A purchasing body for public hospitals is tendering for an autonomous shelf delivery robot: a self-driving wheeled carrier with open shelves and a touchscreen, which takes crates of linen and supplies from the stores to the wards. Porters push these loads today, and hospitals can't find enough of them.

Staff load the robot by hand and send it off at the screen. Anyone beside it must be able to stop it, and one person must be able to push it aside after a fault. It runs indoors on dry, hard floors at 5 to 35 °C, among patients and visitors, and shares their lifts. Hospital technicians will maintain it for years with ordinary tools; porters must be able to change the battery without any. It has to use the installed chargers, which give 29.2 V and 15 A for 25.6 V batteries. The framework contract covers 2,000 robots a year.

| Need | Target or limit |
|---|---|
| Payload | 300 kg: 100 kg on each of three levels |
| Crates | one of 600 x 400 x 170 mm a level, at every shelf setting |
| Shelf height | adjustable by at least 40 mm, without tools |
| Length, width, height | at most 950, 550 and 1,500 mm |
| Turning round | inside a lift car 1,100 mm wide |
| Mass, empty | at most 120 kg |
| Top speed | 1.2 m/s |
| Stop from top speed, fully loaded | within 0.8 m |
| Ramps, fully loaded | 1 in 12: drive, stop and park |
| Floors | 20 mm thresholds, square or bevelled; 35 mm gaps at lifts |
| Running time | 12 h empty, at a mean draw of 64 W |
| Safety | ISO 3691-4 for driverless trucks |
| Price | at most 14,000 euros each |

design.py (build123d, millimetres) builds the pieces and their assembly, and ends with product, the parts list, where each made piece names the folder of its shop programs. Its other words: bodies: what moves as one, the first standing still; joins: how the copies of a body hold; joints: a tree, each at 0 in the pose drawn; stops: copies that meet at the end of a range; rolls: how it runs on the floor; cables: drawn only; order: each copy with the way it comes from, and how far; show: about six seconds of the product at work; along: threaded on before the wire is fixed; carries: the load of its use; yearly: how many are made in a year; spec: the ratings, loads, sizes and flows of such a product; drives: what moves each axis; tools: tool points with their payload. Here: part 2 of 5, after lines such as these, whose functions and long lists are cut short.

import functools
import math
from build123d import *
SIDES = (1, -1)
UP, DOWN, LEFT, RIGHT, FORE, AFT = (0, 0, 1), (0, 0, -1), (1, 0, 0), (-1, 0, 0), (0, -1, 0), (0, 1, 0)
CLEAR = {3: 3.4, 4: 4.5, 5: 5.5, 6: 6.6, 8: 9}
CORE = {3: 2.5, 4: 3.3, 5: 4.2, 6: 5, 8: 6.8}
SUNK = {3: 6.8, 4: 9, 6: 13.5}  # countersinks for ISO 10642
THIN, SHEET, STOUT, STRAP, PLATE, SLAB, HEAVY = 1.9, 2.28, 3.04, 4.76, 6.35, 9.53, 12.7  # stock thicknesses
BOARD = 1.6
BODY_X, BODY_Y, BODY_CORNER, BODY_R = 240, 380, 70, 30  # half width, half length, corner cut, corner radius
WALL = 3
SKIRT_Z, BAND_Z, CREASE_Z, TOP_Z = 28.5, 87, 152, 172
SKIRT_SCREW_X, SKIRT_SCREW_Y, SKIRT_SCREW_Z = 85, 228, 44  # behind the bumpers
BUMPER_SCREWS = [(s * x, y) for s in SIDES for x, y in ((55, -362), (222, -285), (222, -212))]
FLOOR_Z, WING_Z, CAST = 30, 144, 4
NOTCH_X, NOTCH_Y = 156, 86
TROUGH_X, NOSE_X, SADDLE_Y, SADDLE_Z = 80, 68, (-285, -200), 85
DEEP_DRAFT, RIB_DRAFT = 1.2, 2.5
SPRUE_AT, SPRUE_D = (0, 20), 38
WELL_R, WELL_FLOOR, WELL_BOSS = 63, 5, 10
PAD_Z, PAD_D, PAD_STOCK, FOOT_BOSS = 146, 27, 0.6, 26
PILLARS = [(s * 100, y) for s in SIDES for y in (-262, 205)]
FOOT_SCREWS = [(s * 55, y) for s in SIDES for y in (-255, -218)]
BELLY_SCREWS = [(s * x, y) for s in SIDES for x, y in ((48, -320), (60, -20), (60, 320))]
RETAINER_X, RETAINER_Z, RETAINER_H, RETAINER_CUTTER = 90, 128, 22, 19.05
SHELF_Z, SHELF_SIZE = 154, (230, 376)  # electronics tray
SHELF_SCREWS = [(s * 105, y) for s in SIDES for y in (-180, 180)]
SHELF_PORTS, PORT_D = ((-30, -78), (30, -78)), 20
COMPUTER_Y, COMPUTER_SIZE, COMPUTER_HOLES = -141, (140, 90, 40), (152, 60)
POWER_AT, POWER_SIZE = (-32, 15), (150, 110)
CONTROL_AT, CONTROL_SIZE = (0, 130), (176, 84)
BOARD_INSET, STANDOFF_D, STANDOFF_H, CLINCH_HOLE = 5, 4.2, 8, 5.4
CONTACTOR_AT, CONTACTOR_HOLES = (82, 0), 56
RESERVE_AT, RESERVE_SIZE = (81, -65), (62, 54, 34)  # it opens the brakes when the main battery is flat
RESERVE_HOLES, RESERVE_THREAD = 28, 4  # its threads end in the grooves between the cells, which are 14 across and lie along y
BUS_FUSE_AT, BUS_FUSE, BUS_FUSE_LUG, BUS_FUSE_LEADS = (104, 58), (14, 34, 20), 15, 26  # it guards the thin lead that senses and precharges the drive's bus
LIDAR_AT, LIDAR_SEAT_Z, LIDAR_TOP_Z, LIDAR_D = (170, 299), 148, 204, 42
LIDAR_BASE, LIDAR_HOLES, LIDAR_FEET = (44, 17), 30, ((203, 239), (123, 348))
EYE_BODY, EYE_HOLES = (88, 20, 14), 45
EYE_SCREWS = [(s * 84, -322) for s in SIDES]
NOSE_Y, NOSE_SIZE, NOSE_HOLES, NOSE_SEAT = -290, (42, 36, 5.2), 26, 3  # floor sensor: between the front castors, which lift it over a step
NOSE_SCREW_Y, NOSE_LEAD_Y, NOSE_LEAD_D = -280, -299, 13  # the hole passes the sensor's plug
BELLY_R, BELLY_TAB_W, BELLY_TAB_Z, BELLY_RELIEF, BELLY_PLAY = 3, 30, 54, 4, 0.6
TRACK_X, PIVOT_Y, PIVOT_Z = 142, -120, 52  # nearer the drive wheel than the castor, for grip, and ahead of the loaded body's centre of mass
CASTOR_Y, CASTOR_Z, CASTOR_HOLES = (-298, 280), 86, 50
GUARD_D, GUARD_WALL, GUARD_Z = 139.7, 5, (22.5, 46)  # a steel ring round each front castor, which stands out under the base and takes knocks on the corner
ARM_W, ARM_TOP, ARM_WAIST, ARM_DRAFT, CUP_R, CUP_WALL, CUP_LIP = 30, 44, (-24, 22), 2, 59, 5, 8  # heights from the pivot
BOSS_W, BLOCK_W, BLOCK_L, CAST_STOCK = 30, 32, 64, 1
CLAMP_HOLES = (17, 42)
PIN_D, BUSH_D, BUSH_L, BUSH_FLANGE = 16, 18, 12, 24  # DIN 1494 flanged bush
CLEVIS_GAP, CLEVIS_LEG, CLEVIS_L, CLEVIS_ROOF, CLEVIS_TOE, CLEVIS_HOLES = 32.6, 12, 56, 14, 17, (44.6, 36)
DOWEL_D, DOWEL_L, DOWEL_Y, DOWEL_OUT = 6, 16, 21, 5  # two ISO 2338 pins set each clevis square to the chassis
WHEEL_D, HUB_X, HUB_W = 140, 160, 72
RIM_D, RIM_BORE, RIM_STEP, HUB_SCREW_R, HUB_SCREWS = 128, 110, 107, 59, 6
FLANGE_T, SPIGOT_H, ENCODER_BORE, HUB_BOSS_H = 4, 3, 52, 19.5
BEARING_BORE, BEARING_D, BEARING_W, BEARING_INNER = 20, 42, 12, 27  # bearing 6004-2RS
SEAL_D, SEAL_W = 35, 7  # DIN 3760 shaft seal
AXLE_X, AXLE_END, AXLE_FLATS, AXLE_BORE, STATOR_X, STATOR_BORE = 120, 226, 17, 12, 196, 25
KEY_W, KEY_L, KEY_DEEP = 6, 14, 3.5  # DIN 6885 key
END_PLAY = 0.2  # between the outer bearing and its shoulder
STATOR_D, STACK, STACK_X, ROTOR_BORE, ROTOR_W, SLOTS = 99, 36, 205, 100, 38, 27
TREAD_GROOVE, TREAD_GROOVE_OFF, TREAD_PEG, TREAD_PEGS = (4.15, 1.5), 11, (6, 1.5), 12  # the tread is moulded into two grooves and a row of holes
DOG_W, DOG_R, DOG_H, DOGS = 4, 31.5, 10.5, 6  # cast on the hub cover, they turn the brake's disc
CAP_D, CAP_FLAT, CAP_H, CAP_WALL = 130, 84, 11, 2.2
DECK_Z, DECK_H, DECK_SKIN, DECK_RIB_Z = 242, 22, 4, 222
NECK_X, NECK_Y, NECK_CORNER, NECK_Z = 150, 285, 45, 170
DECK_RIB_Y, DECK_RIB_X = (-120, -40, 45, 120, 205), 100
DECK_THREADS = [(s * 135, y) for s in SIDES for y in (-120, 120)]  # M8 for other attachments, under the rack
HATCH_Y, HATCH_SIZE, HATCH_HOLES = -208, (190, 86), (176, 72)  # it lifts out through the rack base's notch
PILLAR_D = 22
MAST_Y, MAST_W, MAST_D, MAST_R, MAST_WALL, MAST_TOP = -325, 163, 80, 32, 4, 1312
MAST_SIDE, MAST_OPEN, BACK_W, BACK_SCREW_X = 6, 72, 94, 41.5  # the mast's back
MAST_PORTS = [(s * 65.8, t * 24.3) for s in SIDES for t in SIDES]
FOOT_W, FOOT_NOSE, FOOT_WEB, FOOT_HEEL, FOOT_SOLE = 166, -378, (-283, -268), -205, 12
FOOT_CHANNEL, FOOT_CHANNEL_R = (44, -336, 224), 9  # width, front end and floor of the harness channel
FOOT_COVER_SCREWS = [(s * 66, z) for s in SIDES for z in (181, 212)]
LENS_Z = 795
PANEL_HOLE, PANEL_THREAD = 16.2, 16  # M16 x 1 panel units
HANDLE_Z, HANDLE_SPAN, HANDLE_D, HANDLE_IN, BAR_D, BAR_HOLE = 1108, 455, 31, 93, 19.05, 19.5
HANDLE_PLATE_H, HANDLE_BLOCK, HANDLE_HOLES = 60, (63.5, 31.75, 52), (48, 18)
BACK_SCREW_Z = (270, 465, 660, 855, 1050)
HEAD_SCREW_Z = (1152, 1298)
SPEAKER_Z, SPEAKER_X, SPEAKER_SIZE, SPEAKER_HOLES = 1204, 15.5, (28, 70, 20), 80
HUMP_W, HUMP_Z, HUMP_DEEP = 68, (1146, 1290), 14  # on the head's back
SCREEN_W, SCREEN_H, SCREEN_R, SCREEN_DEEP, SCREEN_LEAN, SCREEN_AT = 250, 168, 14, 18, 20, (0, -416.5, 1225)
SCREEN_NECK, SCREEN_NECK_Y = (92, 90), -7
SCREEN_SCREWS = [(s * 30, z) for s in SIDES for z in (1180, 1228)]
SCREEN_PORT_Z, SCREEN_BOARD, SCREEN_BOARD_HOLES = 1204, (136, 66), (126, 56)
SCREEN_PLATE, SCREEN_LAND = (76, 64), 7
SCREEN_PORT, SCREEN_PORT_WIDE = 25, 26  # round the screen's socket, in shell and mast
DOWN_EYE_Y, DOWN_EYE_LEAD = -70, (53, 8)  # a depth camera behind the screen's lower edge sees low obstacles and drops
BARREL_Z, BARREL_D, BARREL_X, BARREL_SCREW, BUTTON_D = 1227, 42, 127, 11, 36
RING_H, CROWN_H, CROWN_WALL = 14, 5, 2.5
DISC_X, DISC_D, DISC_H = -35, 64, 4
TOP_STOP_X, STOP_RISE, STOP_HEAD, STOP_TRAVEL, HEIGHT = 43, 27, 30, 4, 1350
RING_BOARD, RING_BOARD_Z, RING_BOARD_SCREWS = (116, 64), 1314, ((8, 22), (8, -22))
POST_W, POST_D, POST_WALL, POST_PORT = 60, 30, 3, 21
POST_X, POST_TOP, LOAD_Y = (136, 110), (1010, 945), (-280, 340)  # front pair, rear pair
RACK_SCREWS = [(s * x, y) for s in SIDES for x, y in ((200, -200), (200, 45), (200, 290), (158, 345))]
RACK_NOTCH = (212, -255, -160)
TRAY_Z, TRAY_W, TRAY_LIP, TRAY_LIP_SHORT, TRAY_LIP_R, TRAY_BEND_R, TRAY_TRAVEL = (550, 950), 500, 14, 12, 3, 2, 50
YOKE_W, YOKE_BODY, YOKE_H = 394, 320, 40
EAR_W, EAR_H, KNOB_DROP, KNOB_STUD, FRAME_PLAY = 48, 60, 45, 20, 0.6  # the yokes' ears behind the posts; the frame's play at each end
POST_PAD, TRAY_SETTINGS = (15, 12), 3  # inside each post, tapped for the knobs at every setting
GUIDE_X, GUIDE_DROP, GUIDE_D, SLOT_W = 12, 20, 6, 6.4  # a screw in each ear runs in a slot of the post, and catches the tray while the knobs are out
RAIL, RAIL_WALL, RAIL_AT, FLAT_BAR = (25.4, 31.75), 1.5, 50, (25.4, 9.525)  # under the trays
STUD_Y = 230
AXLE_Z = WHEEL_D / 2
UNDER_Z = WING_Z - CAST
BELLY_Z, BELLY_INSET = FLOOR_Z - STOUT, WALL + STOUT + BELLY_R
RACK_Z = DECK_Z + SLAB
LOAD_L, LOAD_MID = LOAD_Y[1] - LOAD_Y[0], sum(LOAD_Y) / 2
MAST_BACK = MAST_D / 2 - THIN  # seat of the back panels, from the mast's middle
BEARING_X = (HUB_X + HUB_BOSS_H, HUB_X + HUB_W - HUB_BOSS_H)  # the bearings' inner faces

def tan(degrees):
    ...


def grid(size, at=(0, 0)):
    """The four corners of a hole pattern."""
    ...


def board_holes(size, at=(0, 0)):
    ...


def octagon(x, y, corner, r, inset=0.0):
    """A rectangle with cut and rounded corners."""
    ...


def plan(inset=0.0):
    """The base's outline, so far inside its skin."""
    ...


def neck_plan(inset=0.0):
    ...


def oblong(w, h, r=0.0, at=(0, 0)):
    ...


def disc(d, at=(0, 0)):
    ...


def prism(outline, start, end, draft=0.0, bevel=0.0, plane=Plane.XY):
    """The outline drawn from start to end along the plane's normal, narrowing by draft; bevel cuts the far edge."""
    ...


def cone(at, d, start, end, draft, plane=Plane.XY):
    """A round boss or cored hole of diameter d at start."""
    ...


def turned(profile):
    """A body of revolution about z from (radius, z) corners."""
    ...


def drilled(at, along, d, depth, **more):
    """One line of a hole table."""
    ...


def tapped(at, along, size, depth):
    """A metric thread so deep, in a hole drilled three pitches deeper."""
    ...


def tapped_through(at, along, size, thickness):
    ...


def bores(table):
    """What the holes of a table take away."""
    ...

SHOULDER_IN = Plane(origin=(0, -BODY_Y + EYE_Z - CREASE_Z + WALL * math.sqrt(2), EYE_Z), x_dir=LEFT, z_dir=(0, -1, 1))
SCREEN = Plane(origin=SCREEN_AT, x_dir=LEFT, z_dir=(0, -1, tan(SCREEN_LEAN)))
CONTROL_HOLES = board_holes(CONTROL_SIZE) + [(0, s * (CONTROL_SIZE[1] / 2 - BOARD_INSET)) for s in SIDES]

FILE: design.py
def bent_lip(root, out, width, t, r, height):
    """A lip that turns up by 90 degrees at root, on a sheet that lies from z = 0 to t; height is its top."""
    with BuildPart() as lip:
        with BuildSketch(Plane(origin=(*root, 0), x_dir=(*out, 0), z_dir=(out[1], -out[0], 0))):
            with Locations((0, r + t)):
                Circle(r + t)
                Circle(r, mode=Mode.SUBTRACT)
                Rectangle(r + t, r + t, align=(Align.MIN, Align.MAX), mode=Mode.INTERSECT)
            with Locations((r, r + t)):
                Rectangle(t, height - r - t, align=Align.MIN)
        extrude(amount=width / 2, both=True)
    return lip.part


BELLY_TABS = [((s * SKIRT_SCREW_X, t * (BODY_Y - BELLY_INSET)), (0, t)) for s in SIDES for t in SIDES] + [((s * (BODY_X - BELLY_INSET), t * SKIRT_SCREW_Y), (s, 0)) for s in SIDES for t in SIDES]
BELLY_THREADS = [
    *[tapped_through((x + u * (BELLY_INSET - WALL), y + v * (BELLY_INSET - WALL), SKIRT_SCREW_Z - BELLY_Z), (-u, -v, 0), 3, STOUT) for (x, y), (u, v) in BELLY_TABS],
    *[tapped_through((t * x, t * y, 0), UP, 3, STOUT) for x, y in BUMPER_SCREWS for t in SIDES],
    *[tapped_through((s * NOSE_HOLES / 2, NOSE_SCREW_Y, 0), UP, 3, STOUT) for s in SIDES],
]


def belly_outline():
    with BuildSketch() as outline:
        add(plan(WALL + BELLY_PLAY))
        for (x, y), (u, v) in BELLY_TABS:  # each tab is bent up in a notch
            size = (BELLY_TAB_W + 2 * BELLY_RELIEF, 2 * BELLY_INSET)
            add(oblong(*(size if v else size[::-1]), 1.5, (x + u * BELLY_INSET, y + v * BELLY_INSET)), mode=Mode.SUBTRACT)
        for s in SIDES:
            add(oblong(240, 2 * NOTCH_Y, 8, (s * (TRACK_X + 96), 0)), mode=Mode.SUBTRACT)  # drive wheel and axle clamp
            add([disc(d, (s * TRACK_X, y)) for y, d in zip(CASTOR_Y, (GUARD_D + 0.4, 2 * WELL_R + 2))], mode=Mode.SUBTRACT)
        with Locations(*BELLY_SCREWS):
            Circle(CLEAR[5] / 2, mode=Mode.SUBTRACT)
        with Locations((0, NOSE_LEAD_Y)):
            Circle(NOSE_LEAD_D / 2, mode=Mode.SUBTRACT)
        with Locations(SPRUE_AT):  # clears the scar of the chassis' sprue
            Circle(SPRUE_D / 2 + 2, mode=Mode.SUBTRACT)
        with Locations((0, sum(SADDLE_Y) / 2), (TRACK_X + 15, 150), (-TRACK_X - 15, 150)):  # air slots
            with GridLocations(14, 0, 7, 1):
                SlotOverall(56, 5, rotation=90, mode=Mode.SUBTRACT)
    return outline.sketch


def make_belly_plate():
    with BuildPart() as plate:
        extrude(belly_outline(), amount=STOUT)
        add([bent_lip(root, out, BELLY_TAB_W, STOUT, BELLY_R, BELLY_TAB_Z - BELLY_Z) for root, out in BELLY_TABS])
        add(bores(BELLY_THREADS), mode=Mode.SUBTRACT)
    return plate.part


def make_castor_guard():
    """A length of tube, welded into the belly plate."""
    return tube(GUARD_D, GUARD_D - 2 * GUARD_WALL, 0, GUARD_Z[1] - GUARD_Z[0])


def flat_piece(outline, t, holes=(), table=()):
    """A plate with cut holes (place, diameter) and drilled ones."""
    with BuildPart() as plate:
        with BuildSketch():
            add(outline)
            for at, d in holes:
                with Locations(at):
                    Circle(d / 2, mode=Mode.SUBTRACT)
        extrude(amount=t)
        if table:
            add(bores(table), mode=Mode.SUBTRACT)
    return plate.part


def make_battery_retainer():
    return flat_piece(oblong(2 * RETAINER_X + 20, RETAINER_H, 4), STOUT, [((s * RETAINER_X, 0), CLEAR[5]) for s in SIDES])

STANDOFFS = board_holes(POWER_SIZE, POWER_AT) + [(CONTROL_AT[0] + x, CONTROL_AT[1] + y) for x, y in CONTROL_HOLES]
UNIT_SCREWS = grid(COMPUTER_HOLES, (0, COMPUTER_Y)) + [(CONTACTOR_AT[0], CONTACTOR_AT[1] + s * CONTACTOR_HOLES / 2) for s in SIDES] + [(BUS_FUSE_AT[0] - BUS_FUSE_LUG, BUS_FUSE_AT[1])]
RESERVE_SCREWS = [(RESERVE_AT[0] + s * RESERVE_HOLES / 2, RESERVE_AT[1]) for s in SIDES]
SHELF_TABLE = [drilled((*at, SHEET), DOWN, d, SHEET + 1) for ats, d in ((UNIT_SCREWS, CLINCH_HOLE), (STANDOFFS, STANDOFF_D)) for at in ats]


def make_electronics_tray():
    return flat_piece(oblong(*SHELF_SIZE, 8), SHEET, [(at, CLEAR[4]) for at in SHELF_SCREWS] + [(at, PORT_D) for at in SHELF_PORTS] + [(at, CLEAR[3]) for at in RESERVE_SCREWS], SHELF_TABLE)


LIDAR_TABLE = [drilled((x, y, 0), UP, CLEAR[3], STOUT + 1, countersink=SUNK[3]) for x, y in grid((LIDAR_HOLES, LIDAR_HOLES))]


def make_lidar_bracket():
    """A bridge over the rear castor's well; the origin lies under the lidar."""
    feet = [(x - LIDAR_AT[0], y - LIDAR_AT[1]) for x, y in LIDAR_FEET]
    half = LIDAR_BASE[0] / 2 + 1
    with BuildSketch() as outline:
        Polygon((feet[0][0] - 9, feet[0][1] - 8), (feet[0][0] + 7, feet[0][1] - 8), (feet[0][0] + 7, feet[0][1] + 12), (half, half), (feet[1][0] + 12, feet[1][1] + 7),
                (feet[1][0] - 8, feet[1][1] + 7), (feet[1][0] - 8, feet[1][1] - 9), (-half, -half), align=None)
        fillet(outline.vertices(), 4)
    return flat_piece(outline.sketch, STOUT, [(at, CLEAR[4]) for at in feet], LIDAR_TABLE)


EYE = SHOULDER_IN.offset(-0.5)  # the depth camera's face
EYE_BEND_R, EYE_LEG, EYE_LEG_W, EYE_FOOT = 2, 30.5, 68, (184, 26)
EYE_TOP = EYE.from_local_coords((0, EYE_BODY[1] / 2, -EYE_BODY[2] / 2))  # middle of the camera's upper side
EYE_BEND_Y = EYE_TOP.Y + EYE_TOP.Z - WING_Z + (EYE_BEND_R + THIN) * tan(22.5)
EYE_SCREW_UP = (EYE_TOP.Z - WING_Z) * math.sqrt(2) - (EYE_BEND_R + THIN) * tan(22.5)


def camera_bracket_foot():
    return flat_piece(oblong(*EYE_FOOT, 3, (0, EYE_FOOT[1] / 2)), THIN, [((x, y - EYE_BEND_Y), CLEAR[4]) for x, y in EYE_SCREWS])


def make_camera_bracket():
    """A foot on the chassis and a leg that rises at 45 degrees; the bend begins at y = 0."""
    outer = EYE_BEND_R + THIN
    slope = Plane(origin=(0, -outer * math.sqrt(0.5), outer * (1 - math.sqrt(0.5))), x_dir=RIGHT, z_dir=(0, 1, 1))
    with BuildPart() as bracket:
        add(camera_bracket_foot())
        revolve(oblong(EYE_LEG_W, THIN, at=(0, THIN / 2)).moved(Plane.XZ.location), Axis((0, 0, outer), RIGHT), 45)
        leg = flat_piece(oblong(EYE_LEG_W, EYE_LEG, at=(0, EYE_LEG / 2)), THIN, [((s * EYE_HOLES / 2, EYE_SCREW_UP), CLEAR[3]) for s in SIDES])
        add(leg.moved(slope.location))
    return bracket.part


PILLAR_H = DECK_RIB_Z - PAD_Z
PILLAR_TABLE = [tapped((0, 0, 0), UP, 8, 16), tapped((0, 0, PILLAR_H), DOWN, 8, 16)]


def make_pillar():
    with BuildPart() as pillar:
        Cylinder(PILLAR_D / 2, PILLAR_H, align=(Align.CENTER, Align.CENTER, Align.MIN))
        chamfer(pillar.edges().filter_by(GeomType.CIRCLE), 0.5)
        add(bores(PILLAR_TABLE), mode=Mode.SUBTRACT)
    return pillar.part


# ---------------------------------------------------------------- rockers: the origin lies in the pivot
CUP_Y, AXLE_Y, RISE_Y = CASTOR_Y[0] - PIVOT_Y, -PIVOT_Y, -PIVOT_Y - BLOCK_L / 2
CEILING, NOTCH_TOP = CASTOR_Z - PIVOT_Z, AXLE_Z + AXLE_FLATS / 2 - PIVOT_Z
SOLE = NOTCH_TOP - AXLE_FLATS + 0.2  # the clamp closes on the axle before it meets the arm
KEEL = [(CUP_Y + GUARD_D / 2, CUP_LIP), (-14, -17), (14, -17), (AXLE_Y - BLOCK_L / 2 - 8, SOLE - CAST_STOCK)]  # level until it has passed over the castor's guard
BOSS_L, NOTCH_W = 36, BEARING_BORE + 0.1
CUP_SCREWS = grid((CASTOR_HOLES, CASTOR_HOLES), (0, CUP_Y))
ROCKER_MILLED_HOLES = [*[tapped_through((*at, CEILING), UP, 8, ARM_TOP - CEILING) for at in CUP_SCREWS], *[tapped((*at, SOLE), UP, 8, 18) for at in grid(CLAMP_HOLES, (0, AXLE_Y))]]
ROCKER_JIG_HOLES = [drilled((BOSS_W / 2, 0, 0), RIGHT, BUSH_D - 0.5, BOSS_W + 3, ream=BUSH_D, countersink=BUSH_D + 1)]
CEILING_R = 49


def cup_room():
    return cone((0, CUP_Y), 2 * (CUP_R - CUP_WALL) + 1, CUP_LIP - 1, CEILING + 1, 3)


def arm_outline(front, top):
    """The arm from the side: the keel, on which its die parts, and above it the given corners."""
    with BuildSketch() as side:
        Polygon((front, CUP_LIP), *KEEL, (top[0][0], KEEL[-1][1]), *top, align=None)
        fillet(side.vertices().filter_by(lambda v: abs(v.X) < 30), 25)
    return side.sketch


@functools.cache
def rocker_casting():
    """A bent arm: the front castor's cup, the pivot at its lowest point, the axle's block behind."""
    low, front, end = KEEL[1][1], CUP_Y + CUP_R - 3, AXLE_Y + BLOCK_L / 2
    with BuildPart() as arm:
        add(prism(oblong(ARM_W, end - CUP_Y, at=(0, (end + CUP_Y) / 2 - 5)), low, ARM_TOP, ARM_DRAFT))
        add(prism(oblong(BOSS_W + 5, BOSS_L, 4), low, ARM_TOP, ARM_DRAFT))
        add(prism(oblong(BLOCK_W + 6.5, BLOCK_L + 3, 6, (0, AXLE_Y)), low, ARM_TOP, ARM_DRAFT))
        side = arm_outline(front, [(end + 9, ARM_TOP), (RISE_Y, ARM_TOP), ARM_WAIST, (front, ARM_TOP - 4)])
        add(prism(side, -BLOCK_W, BLOCK_W, plane=Plane.YZ), mode=Mode.INTERSECT)
    with BuildPart() as casting:
        add(cone((0, CUP_Y), 2 * CUP_R + 1, CUP_LIP, ARM_TOP, ARM_DRAFT))
        fillet(casting.edges().group_by(Axis.Z)[-1], 3)
        add(arm.part)
        add(cup_room(), mode=Mode.SUBTRACT)
        add(cone((0, CUP_Y), 2 * CEILING_R, CEILING + 2, CEILING - CAST_STOCK, 10))
    return casting.part


def make_rocker():
    with BuildPart() as rocker:
        add(rocker_casting())
        add(prism(disc(2 * CEILING_R + 2, (0, CUP_Y)), CUP_LIP, CEILING), mode=Mode.SUBTRACT)  # castor's seat
        add(prism(oblong(3 * BLOCK_W, BLOCK_L + 30, at=(0, AXLE_Y + 2)), SOLE - 5, SOLE), mode=Mode.SUBTRACT)
        add(prism(oblong(3 * BLOCK_W, NOTCH_W, at=(0, AXLE_Y)), SOLE - 1, NOTCH_TOP), mode=Mode.SUBTRACT)
        for s in SIDES:  # cheeks of the pivot boss and of the axle's block
            add(prism(oblong(10, BOSS_L + 10, at=(s * (BOSS_W / 2 + 5), 0)), -20, 30), mode=Mode.SUBTRACT)
            add(prism(oblong(10, BLOCK_L + 10, at=(s * (BLOCK_W / 2 + 5), AXLE_Y)), 0, ARM_TOP + 1), mode=Mode.SUBTRACT)
        add(bores(ROCKER_MILLED_HOLES + ROCKER_JIG_HOLES), mode=Mode.SUBTRACT)
    return rocker.part


CLAMP_TABLE = [drilled((*at, HEAVY), DOWN, CLEAR[8], HEAVY + 1) for at in grid(CLAMP_HOLES)]


def make_axle_clamp():
    return flat_piece(oblong(BLOCK_W, BLOCK_L, 4), HEAVY, table=CLAMP_TABLE)


CLEVIS_W, CLEVIS_TOP = CLEVIS_GAP + 2 * CLEVIS_LEG, UNDER_Z - PIVOT_Z
CLEVIS_TABLE = [
    *[tapped((*at, CLEVIS_TOP), DOWN, 6, 16) for at in grid(CLEVIS_HOLES)],
    *[drilled((0, t * DOWEL_Y, CLEVIS_TOP), DOWN, DOWEL_D - 0.2, CLEVIS_ROOF + 3, ream=DOWEL_D - 0.02, countersink=DOWEL_D + 1) for t in SIDES],
    tapped_through((CLEVIS_HOLES[0] / 2, 0, -CLEVIS_TOE), UP, 5, CLEVIS_TOE - PIN_D / 2),  # a set screw keeps the pin from turning
    drilled((CLEVIS_W / 2, 0, 0), RIGHT, PIN_D - 0.5, CLEVIS_W + 3, ream=PIN_D, countersink=PIN_D + 1),
]


def clevis_section():
    with BuildSketch() as section:
        add(oblong(CLEVIS_W, CLEVIS_TOP + CLEVIS_TOE, at=(0, (CLEVIS_TOP - CLEVIS_TOE) / 2)))
        add(oblong(CLEVIS_GAP, 2 * CLEVIS_TOP, 6, (0, -CLEVIS_ROOF)), mode=Mode.SUBTRACT)
        fillet(section.vertices().filter_by(lambda v: v.Y < 0 or v.Y > CLEVIS_TOP - 1), 1)
    return section.sketch


def make_clevis():
    with BuildPart() as clevis:
        add(prism(clevis_section(), -CLEVIS_L / 2, CLEVIS_L / 2, plane=Plane.XZ))
        add(bores(CLEVIS_TABLE), mode=Mode.SUBTRACT)
    return clevis.part


PIN_FIT, PIN_HEAD, PIN_RELIEF, PIN_GROOVE = PIN_D - 0.03, (22, 4), 2, (15.2, 1.1)  # groove for a DIN 471 circlip
PIN_GRIP = CLEVIS_W + 0.5
PIN_L = PIN_GRIP + PIN_GROOVE[1] + 3


def make_pivot_pin():
    """The head bears at z = 0."""
    r, head, groove = PIN_FIT / 2, PIN_HEAD[0] / 2, PIN_GROOVE[0] / 2
    return turned([(0, -PIN_HEAD[1]), (head - 0.5, -PIN_HEAD[1]), (head, 0.5 - PIN_HEAD[1]), (head, 0), (groove, 0), (groove, PIN_RELIEF), (r, PIN_RELIEF), (r, PIN_GRIP), (groove, PIN_GRIP),
                   (groove, PIN_GRIP + PIN_GROOVE[1]), (r, PIN_GRIP + PIN_GROOVE[1]), (r, PIN_L - 1), (r - 1, PIN_L), (0, PIN_L)])


def tube(outer, inner, start, end):
    return turned([(inner / 2, start), (outer / 2, start), (outer / 2, end), (inner / 2, end)])


# ---------------------------------------------------------------- hub motors: z runs outward along the axle
AXLE_L = AXLE_END - AXLE_X
FLATS_L, FLATS_CUTTER = TRACK_X + BLOCK_W / 2 - AXLE_X, 11.113
COLLAR = (BEARING_X[0] - AXLE_X, STATOR_X - AXLE_X, BEARING_X[1] - END_PLAY - AXLE_X)  # collar, stator seat, outer journal begin
LEAD_AT, KEY_AT = COLLAR[1] - AXLE_BORE / 2 - 1, (COLLAR[1] + COLLAR[2]) / 2
AXLE_DRILL = drilled((0, 0, 0), UP, AXLE_BORE, COLLAR[1] - 2)
LEAD_DRILL = drilled((BEARING_INNER / 2, 0, LEAD_AT), RIGHT, AXLE_BORE, BEARING_INNER / 2)  # the leads come out of the bore here
JOURNAL, STATOR_SEAT = BEARING_BORE - 0.01, STATOR_BORE - 0.03  # g6: the inner rings stand still, and slide on; the stator is keyed and bonded


def axle_profile(stock=0.0):
    """From the inner end; the stock on journals and seat is ground off."""
    r, seat, collar = JOURNAL / 2 + stock, STATOR_SEAT / 2 + stock, BEARING_INNER / 2
    lead = 0.8 + stock
    return [(r - lead, 0), (r, lead), (r, COLLAR[0]), (collar, COLLAR[0]), (collar, COLLAR[1]), (seat, COLLAR[1]), (seat, COLLAR[2] - lead),
            (seat - lead, COLLAR[2]), (r, COLLAR[2]), (r, AXLE_L - lead), (r - lead, AXLE_L)]


def make_axle():
    with BuildPart() as axle:
        add(turned([(0, 0), *axle_profile(), (0, AXLE_L)]))
        add(bores([AXLE_DRILL, LEAD_DRILL]), mode=Mode.SUBTRACT)
        with BuildSketch(Plane.YZ):
            with GridLocations(AXLE_FLATS + FLATS_CUTTER, 0, 2, 1):
                SlotCenterToCenter(2 * FLATS_L, FLATS_CUTTER, rotation=90)
        extrude(amount=BEARING_BORE, both=True, mode=Mode.SUBTRACT)
        with BuildSketch(Plane.YZ.offset(STATOR_BORE / 2 - KEY_DEEP)):
            with Locations((0, KEY_AT)):
                SlotOverall(KEY_L, KEY_W, rotation=90)
        extrude(amount=10, mode=Mode.SUBTRACT)
    return axle.part


HUB_RING = [(HUB_SCREW_R * math.cos(math.pi * k / HUB_SCREWS), HUB_SCREW_R * math.sin(math.pi * k / HUB_SCREWS)) for k in range(2 * HUB_SCREWS)]
HUB_SCREW_AT, COVER_SCREW_AT = HUB_RING[::2], HUB_RING[1::2]  # M4 for the cap; between them, countersunk M3 for the covers
RIM_W = HUB_W - 2 * FLANGE_T
ROTOR_AT = STACK_X - ROTOR_W / 2 - HUB_X - FLANGE_T
GROOVES_AT = [RIM_W / 2 + s * TREAD_GROOVE_OFF - TREAD_GROOVE[0] / 2 for s in SIDES]  # their inner edges
PEG_WAYS = [Vector(1, 0).rotate(Axis.Z, 360 * k / TREAD_PEGS) for k in range(TREAD_PEGS)]
PEG_TABLE = [drilled(way * RIM_D / 2 + (0, 0, RIM_W / 2), -way, *TREAD_PEG) for way in PEG_WAYS]
RIM_TABLE = [tapped((*at, RIM_W), DOWN, 4, 12) for at in HUB_SCREW_AT] + [tapped((*at, z), way, 3, 8) for z, way in ((0, UP), (RIM_W, DOWN)) for at in COVER_SCREW_AT]


def rim_bore():
    """From the inner end: the cover's register, the shoulder that the magnet ring stops on, its seat."""
    r, step = RIM_BORE / 2, RIM_STEP / 2
    return [(r + 0.5, 0), (r, 0.5), (r, SPIGOT_H + 2), (step, SPIGOT_H + 2), (step, ROTOR_AT), (r, ROTOR_AT), (r, RIM_W - 0.5), (r + 0.5, RIM_W)]


def rim_blank():
    """The rim's outside, with the keys for the tread."""
    width, deep = TREAD_GROOVE
    with BuildPart() as blank:
        add(prism(disc(RIM_D), 0, RIM_W))
        add([tube(RIM_D + 2, RIM_D - 2 * deep, z, z + width) for z in GROOVES_AT] + bores(PEG_TABLE), mode=Mode.SUBTRACT)
    return blank.part


def make_hub_rim():
    with BuildPart() as rim:
        add(rim_blank())
        add([turned([(0, RIM_W), (0, 0), *rim_bore()]), *bores(RIM_TABLE)], mode=Mode.SUBTRACT)
    return rim.part


def tread_blank():
    """The wheel's outside: tread and rim as one."""
    with BuildPart() as blank:
        with BuildSketch(Plane.XZ) as section:
            edge = WHEEL_D / 2 - RIM_W / 2 * tan(0.7)  # crowned, which is also its draft
            Polygon((0, 0), (edge, 0), (WHEEL_D / 2, RIM_W / 2), (edge, RIM_W), (0, RIM_W), align=None)
            fillet(section.vertices().group_by(Axis.X)[1], 4)
        revolve(axis=Axis.Z)
    return blank.part


def make_tread():
    with BuildPart() as tread:
        add(tread_blank())
        add(rim_blank(), mode=Mode.SUBTRACT)
    return tread.part


SPIGOT_D, HUB_BOSS_D, BEARING_SEAT = RIM_BORE - 0.04, ENCODER_BORE - 0.05, BEARING_D - 0.02  # the bearing's seat is N7
WEB_T, ENCODER_SEAT = 3.5, 6
HUB_COVER_TABLE = [drilled((*at, 0), UP, CLEAR[4], FLANGE_T + 1) for at in HUB_SCREW_AT] + [drilled((*at, 0), UP, CLEAR[3], FLANGE_T + 1, countersink=SUNK[3]) for at in COVER_SCREW_AT]


def hub_cover_web():
    """The face that stays as cast, from inside the spigot to the boss."""
    return [(SPIGOT_D / 2 - 3, FLANGE_T + SPIGOT_H), (SPIGOT_D / 2 - 4.5, WEB_T), (HUB_BOSS_D / 2 + 3, WEB_T), (HUB_BOSS_D / 2 + 1.2, WEB_T + 1.8), (HUB_BOSS_D / 2 + 0.8, HUB_BOSS_H - ENCODER_SEAT)]


def brake_dogs():
    root = HUB_BOSS_D / 2 - 2
    dog = prism(oblong(DOG_R - root, DOG_W, 1, ((DOG_R + root) / 2, 0)), WEB_T - 0.5, DOG_H, 1.5, 0.6)
    return [dog.rotate(Axis.Z, 360 * k / DOGS) for k in range(DOGS)]


def make_hub_cover():
    """Its outer face lies at z = 0: seal bore, then the bearing's seat; a spigot centres it in the rim."""
    rim, spigot, boss, seat, shoulder = RIM_D / 2, SPIGOT_D / 2, HUB_BOSS_D / 2, BEARING_SEAT / 2, HUB_BOSS_H - BEARING_W
    with BuildPart() as cover:
        add(turned([(SEAL_D / 2, 0.5), (SEAL_D / 2 + 0.5, 0), (rim - 0.5, 0), (rim, 0.5), (rim, FLANGE_T), (spigot, FLANGE_T), (spigot, FLANGE_T + SPIGOT_H - 0.5), (spigot - 0.5, FLANGE_T + SPIGOT_H),
                    *hub_cover_web(), (boss, HUB_BOSS_H - ENCODER_SEAT), (boss, HUB_BOSS_H - 0.5), (boss - 0.5, HUB_BOSS_H), (seat + 0.5, HUB_BOSS_H), (seat, HUB_BOSS_H - 0.5), (seat, shoulder), (SEAL_D / 2, shoulder)]))
        add(brake_dogs())
        add(bores(HUB_COVER_TABLE), mode=Mode.SUBTRACT)
    return cover.part


CAP_SEAT = 2


def cap_room():
    return turned([(0, 0), (HUB_SCREW_R - 5.5, 0), (HUB_SCREW_R - 5.7, 4), (CAP_FLAT / 2 - 0.5, CAP_H - CAP_WALL), (19, CAP_H - CAP_WALL), (17, CAP_H - CAP_WALL - 1), (0, CAP_H - CAP_WALL - 1)])


def make_wheel_cap():
    with BuildPart() as cap:
        with BuildSketch(Plane.XZ) as section:
            Polygon((0, 0), (CAP_D / 2, 0), (CAP_D / 2 - 0.2, 2), (CAP_FLAT / 2, CAP_H), (17, CAP_H), (16, CAP_H - 1), (0, CAP_H - 1), align=None)
            fillet(section.vertices().filter_by(lambda v: abs(v.X - CAP_FLAT / 2) < 0.1), 25)
        revolve(axis=Axis.Z)
        add(cap_room(), mode=Mode.SUBTRACT)
        add([cone(at, 8.6, CAP_H, CAP_SEAT, 1.5) for at in HUB_SCREW_AT], mode=Mode.SUBTRACT)
        add([prism(disc(CLEAR[4], at), 0, CAP_SEAT) for at in HUB_SCREW_AT], mode=Mode.SUBTRACT)
    return cap.part


# ---------------------------------------------------------------- deck
DECK_LOW, DECK_UNDER = DECK_Z - DECK_H, DECK_Z - DECK_SKIN
NOTCH_END = MAST_Y + MAST_D / 2 + 1
HATCH_SCREWS = grid(HATCH_HOLES, (0, HATCH_Y))
DECK_TABLE = [
    *[tapped_through((*at, DECK_Z), DOWN, 6, DECK_Z - DECK_RIB_Z) for at in RACK_SCREWS],
    *[tapped_through((*at, DECK_Z), DOWN, 8, DECK_Z - DECK_RIB_Z) for at in DECK_THREADS],
    *[tapped_through((*at, DECK_Z - STOUT), DOWN, 4, DECK_SKIN + 1) for at in HATCH_SCREWS],
]
PILLAR_SEAT = DECK_RIB_Z + 6


def deck_plan(inset=0.0):
    return octagon(BODY_X, -FOOT_NOSE, BODY_CORNER - 2, BODY_R, inset)


def foot_notch(grow=0.0):
    """The deck's notch round the mast foot; grown, the rim beside it."""
    outline = oblong(FOOT_W + 1 + 2 * grow, 140, at=(0, NOTCH_END - 70))
    return prism(outline, DECK_UNDER + 1, DECK_LOW - 1, 1.5) if grow else prism(outline, DECK_Z, NECK_Z - 1, -0.8)


def deck_body():
    return prism(deck_plan(), DECK_LOW, DECK_Z, 1.2, 0.8)


def deck_wells():
    """What the upper die sinks: the hatch's recess and opening, and the counterbores over the pillars."""
    return [prism(oblong(HATCH_SIZE[0] + 1.4, HATCH_SIZE[1] + 1.4, 5.5, (0, HATCH_Y)), DECK_Z, DECK_Z - STOUT, 5),
            prism(oblong(HATCH_SIZE[0] - 30, HATCH_SIZE[1] - 30, 8, (0, HATCH_Y)), DECK_Z, DECK_UNDER - STOUT - 1, 4), *[cone(at, 15.5, DECK_Z, PILLAR_SEAT, 3) for at in PILLARS]]


@functools.cache
def deck_casting():
    """A ribbed plate with a turned-down rim, and the neck that closes the middle of the lidar slot."""
    with BuildPart() as ribs:
        add([prism(oblong(3 * BODY_X, DECK_SKIN, at=(0, y)), DECK_UNDER + 1, DECK_RIB_Z, RIB_DRAFT) for y in DECK_RIB_Y])
        add([prism(oblong(DECK_SKIN, 3 * BODY_Y, at=(s * x, 0)), DECK_UNDER + 1, DECK_RIB_Z, RIB_DRAFT) for s in SIDES for x in (DECK_RIB_X + 5, RACK_SCREWS[0][0])])
        add(prism(oblong(DECK_SKIN, 600, at=(0, DECK_RIB_Y[0] + 300)), DECK_UNDER + 1, DECK_RIB_Z, RIB_DRAFT))
    with BuildPart() as pockets:
        add(prism(deck_plan(DECK_SKIN - 0.5), DECK_LOW - 1, DECK_UNDER, RIB_DRAFT))
        add([ribs.part, foot_notch(DECK_SKIN + 0.5)], mode=Mode.SUBTRACT)
    with BuildPart() as neck:
        add(prism(neck_plan(-0.5), DECK_UNDER + 1, NECK_Z, 1))
        add(prism(neck_plan(3.8), NECK_Z, DECK_UNDER + 1, 1.2), mode=Mode.SUBTRACT)
        add(prism(oblong(FOOT_W + 3.2, 40, at=(0, -NECK_Y)), NECK_Z - 1, DECK_UNDER + 2, 0.8), mode=Mode.SUBTRACT)
    with BuildPart() as casting:
        add(deck_body())
        add(pockets.part, mode=Mode.SUBTRACT)
        add(neck.part)
        add(foot_notch(), mode=Mode.SUBTRACT)
        add(prism(oblong(HATCH_SIZE[0] + 8, HATCH_SIZE[1] + 8, 9, (0, HATCH_Y)), DECK_UNDER + 1, DECK_UNDER - STOUT - 1, 5))
        add([cone(at, d, DECK_UNDER + 1, DECK_RIB_Z, RIB_DRAFT) for ats, d in ((PILLARS, 24), (RACK_SCREWS, 13), (DECK_THREADS, 16)) for at in ats])
        add(deck_wells(), mode=Mode.SUBTRACT)
        add([cone(at, d, DECK_RIB_Z, DECK_Z, draft) for ats, d, draft in ((PILLARS, 9.6, 3), (RACK_SCREWS, 4.8, 2), (DECK_THREADS, 6.4, 2)) for at in ats], mode=Mode.SUBTRACT)
    return casting.part


def make_deck():
    with BuildPart() as deck:
        add(deck_casting())
        add(bores(DECK_TABLE), mode=Mode.SUBTRACT)
    return deck.part


HATCH_TABLE = [drilled((*at, STOUT), DOWN, CLEAR[4], STOUT + 1, countersink=SUNK[4]) for at in grid(HATCH_HOLES)]


def make_deck_hatch():
    return flat_piece(oblong(*HATCH_SIZE, 5), STOUT, table=HATCH_TABLE)


# ---------------------------------------------------------------- mast
FOOT_TABLE = [
    *[drilled((x, MAST_Y + y, DECK_LOW), UP, CLEAR[6], DECK_H + 1, countersink=SUNK[6]) for x, y in MAST_PORTS],
    *[drilled((*at, PAD_Z), UP, CLEAR[8], FOOT_SOLE + 1) for at in FOOT_SCREWS],
    *[tapped((x, FOOT_WEB[0], z), AFT, 4, 9) for x, z in FOOT_COVER_SCREWS],
]


def foot_section():
    """In y and z: the pad that carries the mast out over the lidar slot, its web, and the sole on the chassis."""
    under, back = DECK_UNDER - 2, NOTCH_END - 0.5
    with BuildSketch() as section:
        Polygon((FOOT_WEB[0], PAD_Z), (FOOT_HEEL, PAD_Z), (FOOT_HEEL, PAD_Z + FOOT_SOLE), (FOOT_WEB[1], PAD_Z + FOOT_SOLE), (FOOT_WEB[1], under), (back, under), (back, DECK_Z),
                (FOOT_NOSE, DECK_Z), (FOOT_NOSE, DECK_LOW), (FOOT_WEB[0], DECK_LOW), align=None)
        fillet(section.vertices().filter_by(lambda v: (v.X, v.Y) == (FOOT_WEB[1], PAD_Z + FOOT_SOLE)), 5)
        fillet(section.vertices().filter_by(lambda v: v.X != FOOT_WEB[1] + 5 and v.Y != PAD_Z + FOOT_SOLE + 5), 0.8)
    return section.sketch


def make_mast_foot():
    width, start, floor = FOOT_CHANNEL
    with BuildPart() as foot:
        add(prism(foot_section(), -FOOT_W / 2, FOOT_W / 2, plane=Plane.YZ))
        add(prism(oblong(width, 100, FOOT_CHANNEL_R, (0, start + 50)), floor, DECK_Z + 1), mode=Mode.SUBTRACT)
        add(bores(FOOT_TABLE), mode=Mode.SUBTRACT)
    return foot.part


FOOT_COVER_Z = (TOP_Z + DECK_LOW) / 2 - 0.5


def make_foot_cover():
    return flat_piece(oblong(FOOT_W, DECK_LOW - TOP_Z - 1, 2), THIN, [((x, z - FOOT_COVER_Z), CLEAR[4]) for x, z in FOOT_COVER_SCREWS])


def mast_plan(inset=0.0):
    return oblong(MAST_W - 2 * inset, MAST_D - 2 * inset, MAST_R - inset)


def mast_section():
    """Open at the back between two lips, with four screw ports and thicker lands for the screen and the barrels."""
    lip = MAST_BACK - 5.5
    with BuildSketch() as section:
        add(mast_plan())
        add(oblong(MAST_W - 2 * MAST_SIDE, MAST_D - 2 * MAST_WALL, MAST_R - MAST_SIDE), mode=Mode.SUBTRACT)
        with Locations(*MAST_PORTS):
            Circle(6.5)
        for s in SIDES:
            add(oblong(26, MAST_D / 2 - lip - 3, at=(s * (MAST_OPEN / 2 + 12), (MAST_D / 2 - 3 + lip) / 2)))
            add(oblong(14, 6, 1, (s * SCREEN_SCREWS[0][0], SCREEN_LAND - 3 - MAST_D / 2)))
        add([oblong(MAST_OPEN, 30, at=(0, MAST_D / 2)), oblong(BACK_W + 1, 10, at=(0, MAST_BACK + 5))], mode=Mode.SUBTRACT)
        with Locations(*MAST_PORTS):
            Circle(CORE[6] / 2, mode=Mode.SUBTRACT)
    return section.sketch


MAST_L = MAST_TOP - DECK_Z
PLATE_SCREW_Z = (HANDLE_Z - 20, HANDLE_Z + 20)

MAST_TABLE = [
    *[tapped((*at, z), way, 6, 20) for z, way in ((0, UP), (MAST_L, DOWN)) for at in MAST_PORTS],
    *[tapped_through((s * BACK_SCREW_X, MAST_BACK, z - DECK_Z), FORE, 4, 5.5) for s in SIDES for z in BACK_SCREW_Z + PLATE_SCREW_Z + HEAD_SCREW_Z],
    *[drilled((x, -MAST_D / 2, z - DECK_Z), AFT, CLEAR[4], SCREEN_LAND + 1) for x, z in SCREEN_SCREWS],
    *[tapped_through((s * MAST_W / 2, 0, BARREL_Z + t * BARREL_SCREW - DECK_Z), (-s, 0, 0), 4, MAST_SIDE) for s in SIDES for t in SIDES],
    *[drilled((s * MAST_W / 2, 0, z - DECK_Z), (-s, 0, 0), d, MAST_SIDE + 2) for s in SIDES for z, d in ((HANDLE_Z, BAR_HOLE), (BARREL_Z, 13))],
    drilled((0, -MAST_D / 2, LENS_Z - DECK_Z), AFT, 16.5, MAST_WALL + 1),
    drilled((0, -MAST_D / 2, SCREEN_PORT_Z - DECK_Z), AFT, SCREEN_PORT_WIDE, MAST_WALL + 1),
]


def make_mast():
    with BuildPart() as mast:
        extrude(mast_section(), amount=MAST_L)
        add(bores(MAST_TABLE), mode=Mode.SUBTRACT)
    return mast.part


BACK_TOP = HANDLE_Z - HANDLE_PLATE_H / 2 - 0.5
BACK_MID = (DECK_Z + 0.5 + BACK_TOP) / 2


def make_mast_back():
    return flat_piece(oblong(BACK_W, BACK_TOP - DECK_Z - 0.5, 2), THIN, [((s * BACK_SCREW_X, z - BACK_MID), CLEAR[4]) for s in SIDES for z in BACK_SCREW_Z])


def make_handle_plate():
    holes = [((s * BACK_SCREW_X, z - HANDLE_Z), CLEAR[4]) for s in SIDES for z in PLATE_SCREW_Z] + [(at, CLEAR[5]) for at in grid(HANDLE_HOLES)]
    return flat_piece(oblong(BACK_W, HANDLE_PLATE_H, 3), STRAP, holes)


BLOCK_TABLE = [
    drilled((HANDLE_BLOCK[0] / 2, (BAR_HOLE - BAR_D) / 2, 0), RIGHT, BAR_HOLE, HANDLE_BLOCK[0] + 1, countersink=BAR_HOLE + 1),  # the set screws press the bar to its front side
    *[tapped((x, MAST_BACK, z), FORE, 5, 12) for x, z in grid(HANDLE_HOLES)],
    *[tapped((s * 11, MAST_BACK, 0), FORE, 8, MAST_BACK - 6) for s in SIDES],
]


def make_handle_block():
    """Inside the mast: the origin lies on the handle bar's axis"""
    with BuildPart() as block:
        add(prism(oblong(*HANDLE_BLOCK[:2]), -MAST_BACK, HANDLE_BLOCK[2] - MAST_BACK, plane=Plane.XZ))
        add(bores(BLOCK_TABLE), mode=Mode.SUBTRACT)
    return block.part


GRIP_END = 5
BAR_L, BAR_WALL = HANDLE_SPAN - 2 * GRIP_END, 3


def make_handle_bar():
    return tube(BAR_D, BAR_D - 2 * BAR_WALL, -BAR_L / 2, BAR_L / 2)


GRIP_L, GRIP_BORE = HANDLE_SPAN / 2 - HANDLE_IN, BAR_D - 0.55


def make_grip():
    r = HANDLE_D / 2
    return turned([(GRIP_BORE / 2 + 0.5, 0), (r - 1, 0), (r, 1), (r, GRIP_L - 3), (r - 3, GRIP_L), (r - 5, GRIP_L), (r - 5.6, GRIP_L - 0.6), (0, GRIP_L - 0.6),
                   (0, GRIP_L - GRIP_END), (GRIP_BORE / 2, GRIP_L - GRIP_END), (GRIP_BORE / 2, 0.5)])


# ---------------------------------------------------------------- head
MAST_FACE = Plane(origin=SCREEN.to_local_coords(Vector(0, MAST_Y - MAST_D / 2, SCREEN_AT[2])), x_dir=LEFT, z_dir=(0, -tan(SCREEN_LEAN), 1))  # the mast's front, seen from the screen
GLASS_T, GLASS_LIP, GLASS_ROOM, GLASS_LEDGE = 1.1, 0.8, 1, 1.5  # the ledge thickens the rim for the glass's foam tape
SCREEN_POST = 12.5  # depth of the screen computer's seat
DOWN_EYE_MID, DOWN_EYE_Z = DOWN_EYE_Y + EYE_BODY[2] / 2, -SCREEN_DEEP - EYE_BODY[1] / 2
DOWN_EYE_SCREWS = [(s * EYE_HOLES / 2, DOWN_EYE_MID) for s in SIDES]


def screen_outline(inset):
    return oblong(SCREEN_W - 2 * inset, SCREEN_H - 2 * inset, SCREEN_R - inset)


def screen_body(inset, ledge=0.0):
    """The screen's housing, so far inside its skin: a shallow tray, and a neck that meets the mast."""
    with BuildPart() as body:
        add(prism(screen_outline(inset + ledge), 0, inset - SCREEN_DEEP, 3, 9 - 0.6 * inset - ledge))
        add(prism(oblong(SCREEN_NECK[0] + 6 - 2 * inset, SCREEN_NECK[1] + 6 - 2 * inset, 14 - inset, (0, SCREEN_NECK_Y)), -10, -100, 2))
        split(bisect_by=MAST_FACE.offset(inset))
    return body.part


def on_mast_face(x, z, out=0.0):
    return SCREEN.to_local_coords(Vector(x, MAST_Y - MAST_D / 2 - out, z))


def make_screen_shell():
    posts = grid(SCREEN_BOARD_HOLES)
    with BuildPart() as shell:
        add(screen_body(0))
        add([screen_body(WALL, GLASS_LEDGE), prism(screen_outline(GLASS_LIP), 0, -GLASS_T)], mode=Mode.SUBTRACT)
        add([cone(at, 6.5, 1 - SCREEN_DEEP, -SCREEN_POST + 1, 2) for at in posts])
        add([cone(at, 1.9, -SCREEN_POST + 1, 1 - SCREEN_DEEP, 0.5) for at in posts], mode=Mode.SUBTRACT)
        for x, z, d in [(x, z, 5.6) for x, z in SCREEN_SCREWS] + [(0, SCREEN_PORT_Z, SCREEN_PORT)]:
            at = on_mast_face(x, z, WALL / 2)
            add(cone((at.X, at.Y), d + 0.3, at.Z + 8, at.Z - 8, 1), mode=Mode.SUBTRACT)
        holes = [disc(CLEAR[3], at) for at in DOWN_EYE_SCREWS] + [disc(DOWN_EYE_LEAD[1], (DOWN_EYE_LEAD[0], DOWN_EYE_MID))]
        add([prism(hole, -SCREEN_DEEP, WALL - SCREEN_DEEP) for hole in holes], mode=Mode.SUBTRACT)
    return shell.part


SCREEN_PLATE_TABLE = [tapped_through((x, z - SCREEN_PORT_Z, PLATE), DOWN, 4, PLATE) for x, z in SCREEN_SCREWS]


def make_screen_plate():
    """It lies in the shell's neck and carries the socket, so that the screen is screwed on and plugged in from inside the mast"""
    return flat_piece(oblong(*SCREEN_PLATE, 6), PLATE, [((0, 0), PANEL_HOLE)], SCREEN_PLATE_TABLE)


HEAD_LOW = HANDLE_Z + HANDLE_PLATE_H / 2 + 0.5
HEAD_WALL, SPEAKER_POST = 2.5, 4.5


def hump(inset):
    """The arched speaker housing on the head's back; x across, y up from the floor, z out from the mast's lips."""
    w, tall = HUMP_W - 2 * inset, HUMP_Z[1] - HUMP_Z[0] - 2 * inset
    with BuildSketch() as outline:
        add(oblong(w, tall, at=(0, sum(HUMP_Z) / 2)))
        fillet(outline.vertices().group_by(Axis.Y)[-1], w / 2 - 2)
        fillet(outline.vertices().group_by(Axis.Y)[0], 8 - inset)
    return prism(outline.sketch, 0, HUMP_DEEP - inset, 5, 2 - 0.6 * inset)


SPEAKER_SCREWS = grid((2 * SPEAKER_X, SPEAKER_HOLES), (0, SPEAKER_Z))


def make_head_back():
    with BuildPart() as cover:
        add(prism(oblong(BACK_W, MAST_TOP - 0.3 - HEAD_LOW, 2, (0, (MAST_TOP - 0.3 + HEAD_LOW) / 2)), 0, HEAD_WALL))
        add(hump(0))
        add(hump(HEAD_WALL), mode=Mode.SUBTRACT)
        add([cone(at, 6.5, HUMP_DEEP - 1.5, SPEAKER_POST - 1, 2) for at in SPEAKER_SCREWS])
        add([cone(at, 2.4, SPEAKER_POST - 1, HUMP_DEEP - 2, 0.5) for at in SPEAKER_SCREWS], mode=Mode.SUBTRACT)
        with BuildSketch(Plane.XY.offset(HUMP_DEEP)):  # sound slots
            with Locations((SPEAKER_X, SPEAKER_Z), (-SPEAKER_X, SPEAKER_Z)):
                with GridLocations(0, 7, 1, 9):
                    SlotOverall(18, 2.4)
        extrude(amount=-HEAD_WALL, mode=Mode.SUBTRACT)
        add([prism(disc(CLEAR[4], (s * BACK_SCREW_X, z)), 0, HEAD_WALL) for s in SIDES for z in HEAD_SCREW_Z], mode=Mode.SUBTRACT)
    return cover.part


BARREL_L, BUTTON_SEAT = BARREL_X - MAST_W / 2, 3


def barrel_room():
    return [cone((0, 0), BUTTON_D - 0.1, BARREL_L, WALL - 0.5, 0.7), prism(disc(BUTTON_D), BARREL_L, BARREL_L - BUTTON_SEAT)]


def make_barrel():
    """A cup on the mast's round side for a shortcut button; z = 0 lies on the mast, y points up."""
    with BuildPart() as barrel:
        add(cone((0, 0), BARREL_D, BARREL_L, -5, 0.7))
        chamfer(barrel.edges().group_by(Axis.Z)[-1], 0.8)
        add(prism(mast_plan().moved(Location((0, -MAST_W / 2), 90)), -30, 30, plane=Plane.XZ), mode=Mode.SUBTRACT)
        add(barrel_room(), mode=Mode.SUBTRACT)
        add([prism(disc(d, (0, y)), -1, WALL) for y, d in ((BARREL_SCREW, CLEAR[4]), (-BARREL_SCREW, CLEAR[4]), (0, 9))], mode=Mode.SUBTRACT)
    return barrel.part


def make_light_ring():
    with BuildPart() as ring:
        add(prism(mast_plan(), 0, RING_H, 1))
        add(prism(mast_plan(CROWN_WALL - 0.2), 0, RING_H, 1), mode=Mode.SUBTRACT)
    return ring.part


CROWN_Z = MAST_TOP + RING_H
STOP_SEAT = HEIGHT - STOP_RISE - CROWN_Z


def crown_wells():
    """What the outer half of the mould sinks into the top cap."""
    return [cone((TOP_STOP_X, 0), STOP_HEAD + 4, CROWN_H, STOP_SEAT, 3), prism(disc(PANEL_HOLE, (TOP_STOP_X, 0)), STOP_SEAT + 1, STOP_SEAT - CROWN_WALL),
            cone((DISC_X, 0), DISC_D - 14, CROWN_H + DISC_H, CROWN_H + 1, 70), prism(disc(PANEL_HOLE, (DISC_X, 0)), CROWN_H + 2, CROWN_H + 1 - CROWN_WALL)]


def crown():
    with BuildPart() as body:
        add(prism(mast_plan(0.3), 0, CROWN_H, 3))
        fillet(body.edges().group_by(Axis.Z)[-1], 2.5)
        add(cone((DISC_X, 0), DISC_D, CROWN_H, CROWN_H + DISC_H, 35))
    return body.part


def make_top_cap():
    """It lies on the light ring at z = 0, and stands on the mast's screw ports."""
    under = CROWN_H - CROWN_WALL
    with BuildPart() as cap:
        add(crown())
        add(prism(mast_plan(CROWN_WALL + 0.3), 0, under, 3), mode=Mode.SUBTRACT)
        add(turned([(12, 0), (DISC_D / 2 - 2, 0), (DISC_D / 2 - 2.2, under), (DISC_D / 2 - 6, under + DISC_H - 0.3), (17, under + 1), (12, under + 1)]).moved(Location((DISC_X, 0))), mode=Mode.SUBTRACT)
        add(prism(disc(25, (DISC_X, 0)), 0, under + 1), mode=Mode.SUBTRACT)
        add(cone((TOP_STOP_X, 0), STOP_HEAD + 4 + 2 * CROWN_WALL, under + 0.5, STOP_SEAT - CROWN_WALL, 3))
        add([cone(at, 12, under + 0.5, -RING_H, 1.5) for at in MAST_PORTS])
        add([cone(at, 6.5, under + 0.5, RING_BOARD_Z + BOARD - CROWN_Z, 1.5) for at in RING_BOARD_SCREWS])
        add([cone(at, 2.4, RING_BOARD_Z + BOARD - CROWN_Z, -1, 0.5) for at in RING_BOARD_SCREWS], mode=Mode.SUBTRACT)
        add(crown_wells(), mode=Mode.SUBTRACT)
        add(crown_screw_holes(), mode=Mode.SUBTRACT)
    return cap.part


def crown_screw_holes():
    sunk = SUNK[6] / 2
    return [turned([(0, CROWN_H), (sunk, CROWN_H), (3.5, CROWN_H - sunk + 3.5), (3.2, -RING_H), (0, -RING_H)]).moved(Location(at)) for at in MAST_PORTS]


RING_BOARD_CUTS = [((DISC_X, 0), 22), ((TOP_STOP_X, 0), 22)]


def make_ring_board():
    with BuildPart() as board:
        add(flat_piece(oblong(*RING_BOARD, 6), BOARD, [(at, 3.2) for at in RING_BOARD_SCREWS] + RING_BOARD_CUTS))
    return board.part


# ---------------------------------------------------------------- rack
POSTS = [Location((s * x, y + t * POST_D / 2, RACK_Z), (0, 0, 90 + 90 * t)) for x, y, t in zip(POST_X, LOAD_Y, (-1, 1)) for s in SIDES]
POST_SCREWS = [(p.position.X + s * POST_PORT, p.position.Y) for p in POSTS for s in SIDES]
RACK_TABLE = [*[drilled((*at, SLAB), DOWN, CLEAR[6], SLAB + 1, countersink=SUNK[6]) for at in RACK_SCREWS], *[drilled((*at, 0), UP, CLEAR[6], SLAB + 1, countersink=SUNK[6]) for at in POST_SCREWS]]


def make_rack_base():
    width, front, back = RACK_NOTCH
    with BuildSketch() as outline:
        add(deck_plan(1))
        add([oblong(FOOT_W + 4, 200, at=(0, front - 90)), oblong(width, back - front, 6, (0, (front + back) / 2))], mode=Mode.SUBTRACT)
        fillet(outline.vertices().filter_by(lambda v: abs(abs(v.X) - FOOT_W / 2 - 2) < 0.1), 3)
    return flat_piece(outline.sketch, SLAB, table=RACK_TABLE)


POST_L = [top - RACK_Z for top in POST_TOP]
KNOB_Z = [z - THIN - KNOB_DROP for z in TRAY_Z]
SLOT_AT = [z - THIN - GUIDE_DROP - TRAY_TRAVEL / 2 - RACK_Z for z in TRAY_Z]
SLOT_L = TRAY_TRAVEL + GUIDE_D
SETTING_TABLE = [tapped_through((0, POST_D / 2, z - RACK_Z - k * TRAY_TRAVEL / (TRAY_SETTINGS - 1)), FORE, 8, POST_PAD[1]) for z in KNOB_Z for k in range(TRAY_SETTINGS)]


def post_table(length):
    return [tapped((s * POST_PORT, 0, z), way, 6, 22) for z, way in ((0, UP), (length, DOWN)) for s in SIDES]


def post_section():
    with BuildSketch() as section:
        RectangleRounded(POST_W, POST_D, 2)
        RectangleRounded(POST_W - 2 * POST_WALL, POST_D - 2 * POST_WALL, 1, mode=Mode.SUBTRACT)
        add(oblong(POST_PAD[0], POST_PAD[1] - 1, 1.5, (0, (POST_D - POST_PAD[1] - 1) / 2)))
        for s in SIDES:  # screw ports
            add(oblong(14, 11, 5, (s * (POST_PORT + 1.5), 0)))
            add(oblong(2, POST_D - 2, at=(s * (POST_PORT - 4.5), 0)))
        with Locations((POST_PORT, 0), (-POST_PORT, 0)):
            Circle(CORE[6] / 2, mode=Mode.SUBTRACT)
    return section.sketch


def post(length):
    """Its slotted face, +y, looks toward the trays."""
    with BuildPart() as upright:
        extrude(post_section(), amount=length)
        with BuildSketch(Plane.XZ.offset(-POST_D / 2)):
            with Locations(*[(GUIDE_X, z) for z in SLOT_AT]):
                SlotOverall(SLOT_L, SLOT_W, rotation=90)
        extrude(amount=POST_WALL, mode=Mode.SUBTRACT)
        add(bores(post_table(length) + SETTING_TABLE), mode=Mode.SUBTRACT)
    return upright.part


def make_front_post():
    return post(POST_L[0])


def make_rear_post():
    return post(POST_L[1])


def make_post_cap():
    return flat_piece(oblong(POST_W, POST_D, 2), STOUT, [((s * POST_PORT, 0), CLEAR[6]) for s in SIDES])


def guide_places(end):
    """On the front (0) or rear (1) yoke; the rear posts stand turned about."""
    return [(s * POST_X[end] + SIDES[end] * GUIDE_X, -GUIDE_DROP) for s in SIDES]


def yoke_table(end):
    return [tapped_through((*at, PLATE), DOWN, GUIDE_D, PLATE) for at in guide_places(end)]


def yoke(end):
    """The end plate of a tray frame, with an ear on each post; y = 0 is its upper edge."""
    with BuildSketch() as outline:
        Rectangle(YOKE_W, FLAT_BAR[1], align=(Align.CENTER, Align.MAX))
        Rectangle(YOKE_BODY, YOKE_H, align=(Align.CENTER, Align.MAX))
        with Locations(*[(s * POST_X[end], 0) for s in SIDES]):
            Rectangle(EAR_W, EAR_H, align=(Align.CENTER, Align.MAX))
        fillet(outline.vertices().filter_by(lambda v: v.Y < -1), 3)
    return flat_piece(outline.sketch, PLATE, [((s * POST_X[end], -KNOB_DROP), CLEAR[8]) for s in SIDES], yoke_table(end))


def make_yoke():
    return yoke(0)


def make_rear_yoke():
    return yoke(1)


RAIL_L = LOAD_L - 2 * (PLATE + FRAME_PLAY)
FLAT_BAR_X = (YOKE_W - FLAT_BAR[0]) / 2
FLAT_BAR_TABLE = [drilled((0, 0, s * STUD_Y), (0, 1, 0), CLEAR[5], FLAT_BAR[1] + 1) for s in SIDES]


def make_tray_rail():
    with BuildPart() as rail:
        with BuildSketch():
            RectangleRounded(*RAIL, 2 * RAIL_WALL)
            RectangleRounded(RAIL[0] - 2 * RAIL_WALL, RAIL[1] - 2 * RAIL_WALL, RAIL_WALL, mode=Mode.SUBTRACT)
        extrude(amount=RAIL_L / 2, both=True)
    return rail.part


def make_tray_bar():
    with BuildPart() as bar:
        extrude(oblong(*FLAT_BAR, at=(0, FLAT_BAR[1] / 2)), amount=RAIL_L / 2, both=True)
        add(bores(FLAT_BAR_TABLE), mode=Mode.SUBTRACT)
    return bar.part


TRAY_L, TRAY_FLAT = LOAD_L - 4, TRAY_W - 2 * (THIN + TRAY_BEND_R)
TRAY_STUDS = grid((2 * FLAT_BAR_X, 2 * STUD_Y))
TRAY_TABLE = [drilled((*at, THIN), DOWN, 5, THIN + 1) for at in TRAY_STUDS]


def tray_outline():
    return oblong(TRAY_FLAT, TRAY_L, TRAY_LIP_SHORT - 1)


def make_tray():
    with BuildPart() as tray:
        extrude(tray_outline(), amount=THIN)
        add([bent_lip((s * TRAY_FLAT / 2, 0), (s, 0), TRAY_L - 2 * TRAY_LIP_SHORT, THIN, TRAY_BEND_R, TRAY_LIP) for s in SIDES])
        fillet(tray.edges().filter_by(Axis.X).group_by(Axis.Z)[-1], TRAY_LIP_R)
        add(bores(TRAY_TABLE), mode=Mode.SUBTRACT)
    return tray.part


# ---------------------------------------------------------------- standard parts
KEYS = {"cap": {3: 2.5, 4: 3, 5: 4, 6: 5, 8: 6}, "low": {3: 2, 4: 2.5, 5: 3, 6: 4, 8: 5}}
CAP_HEAD, BUTTON_HEAD = {3: 5.5, 4: 7, 5: 8.5, 6: 10, 8: 13}, {3: 5.7, 4: 7.6, 5: 9.5, 6: 10.5, 8: 14}
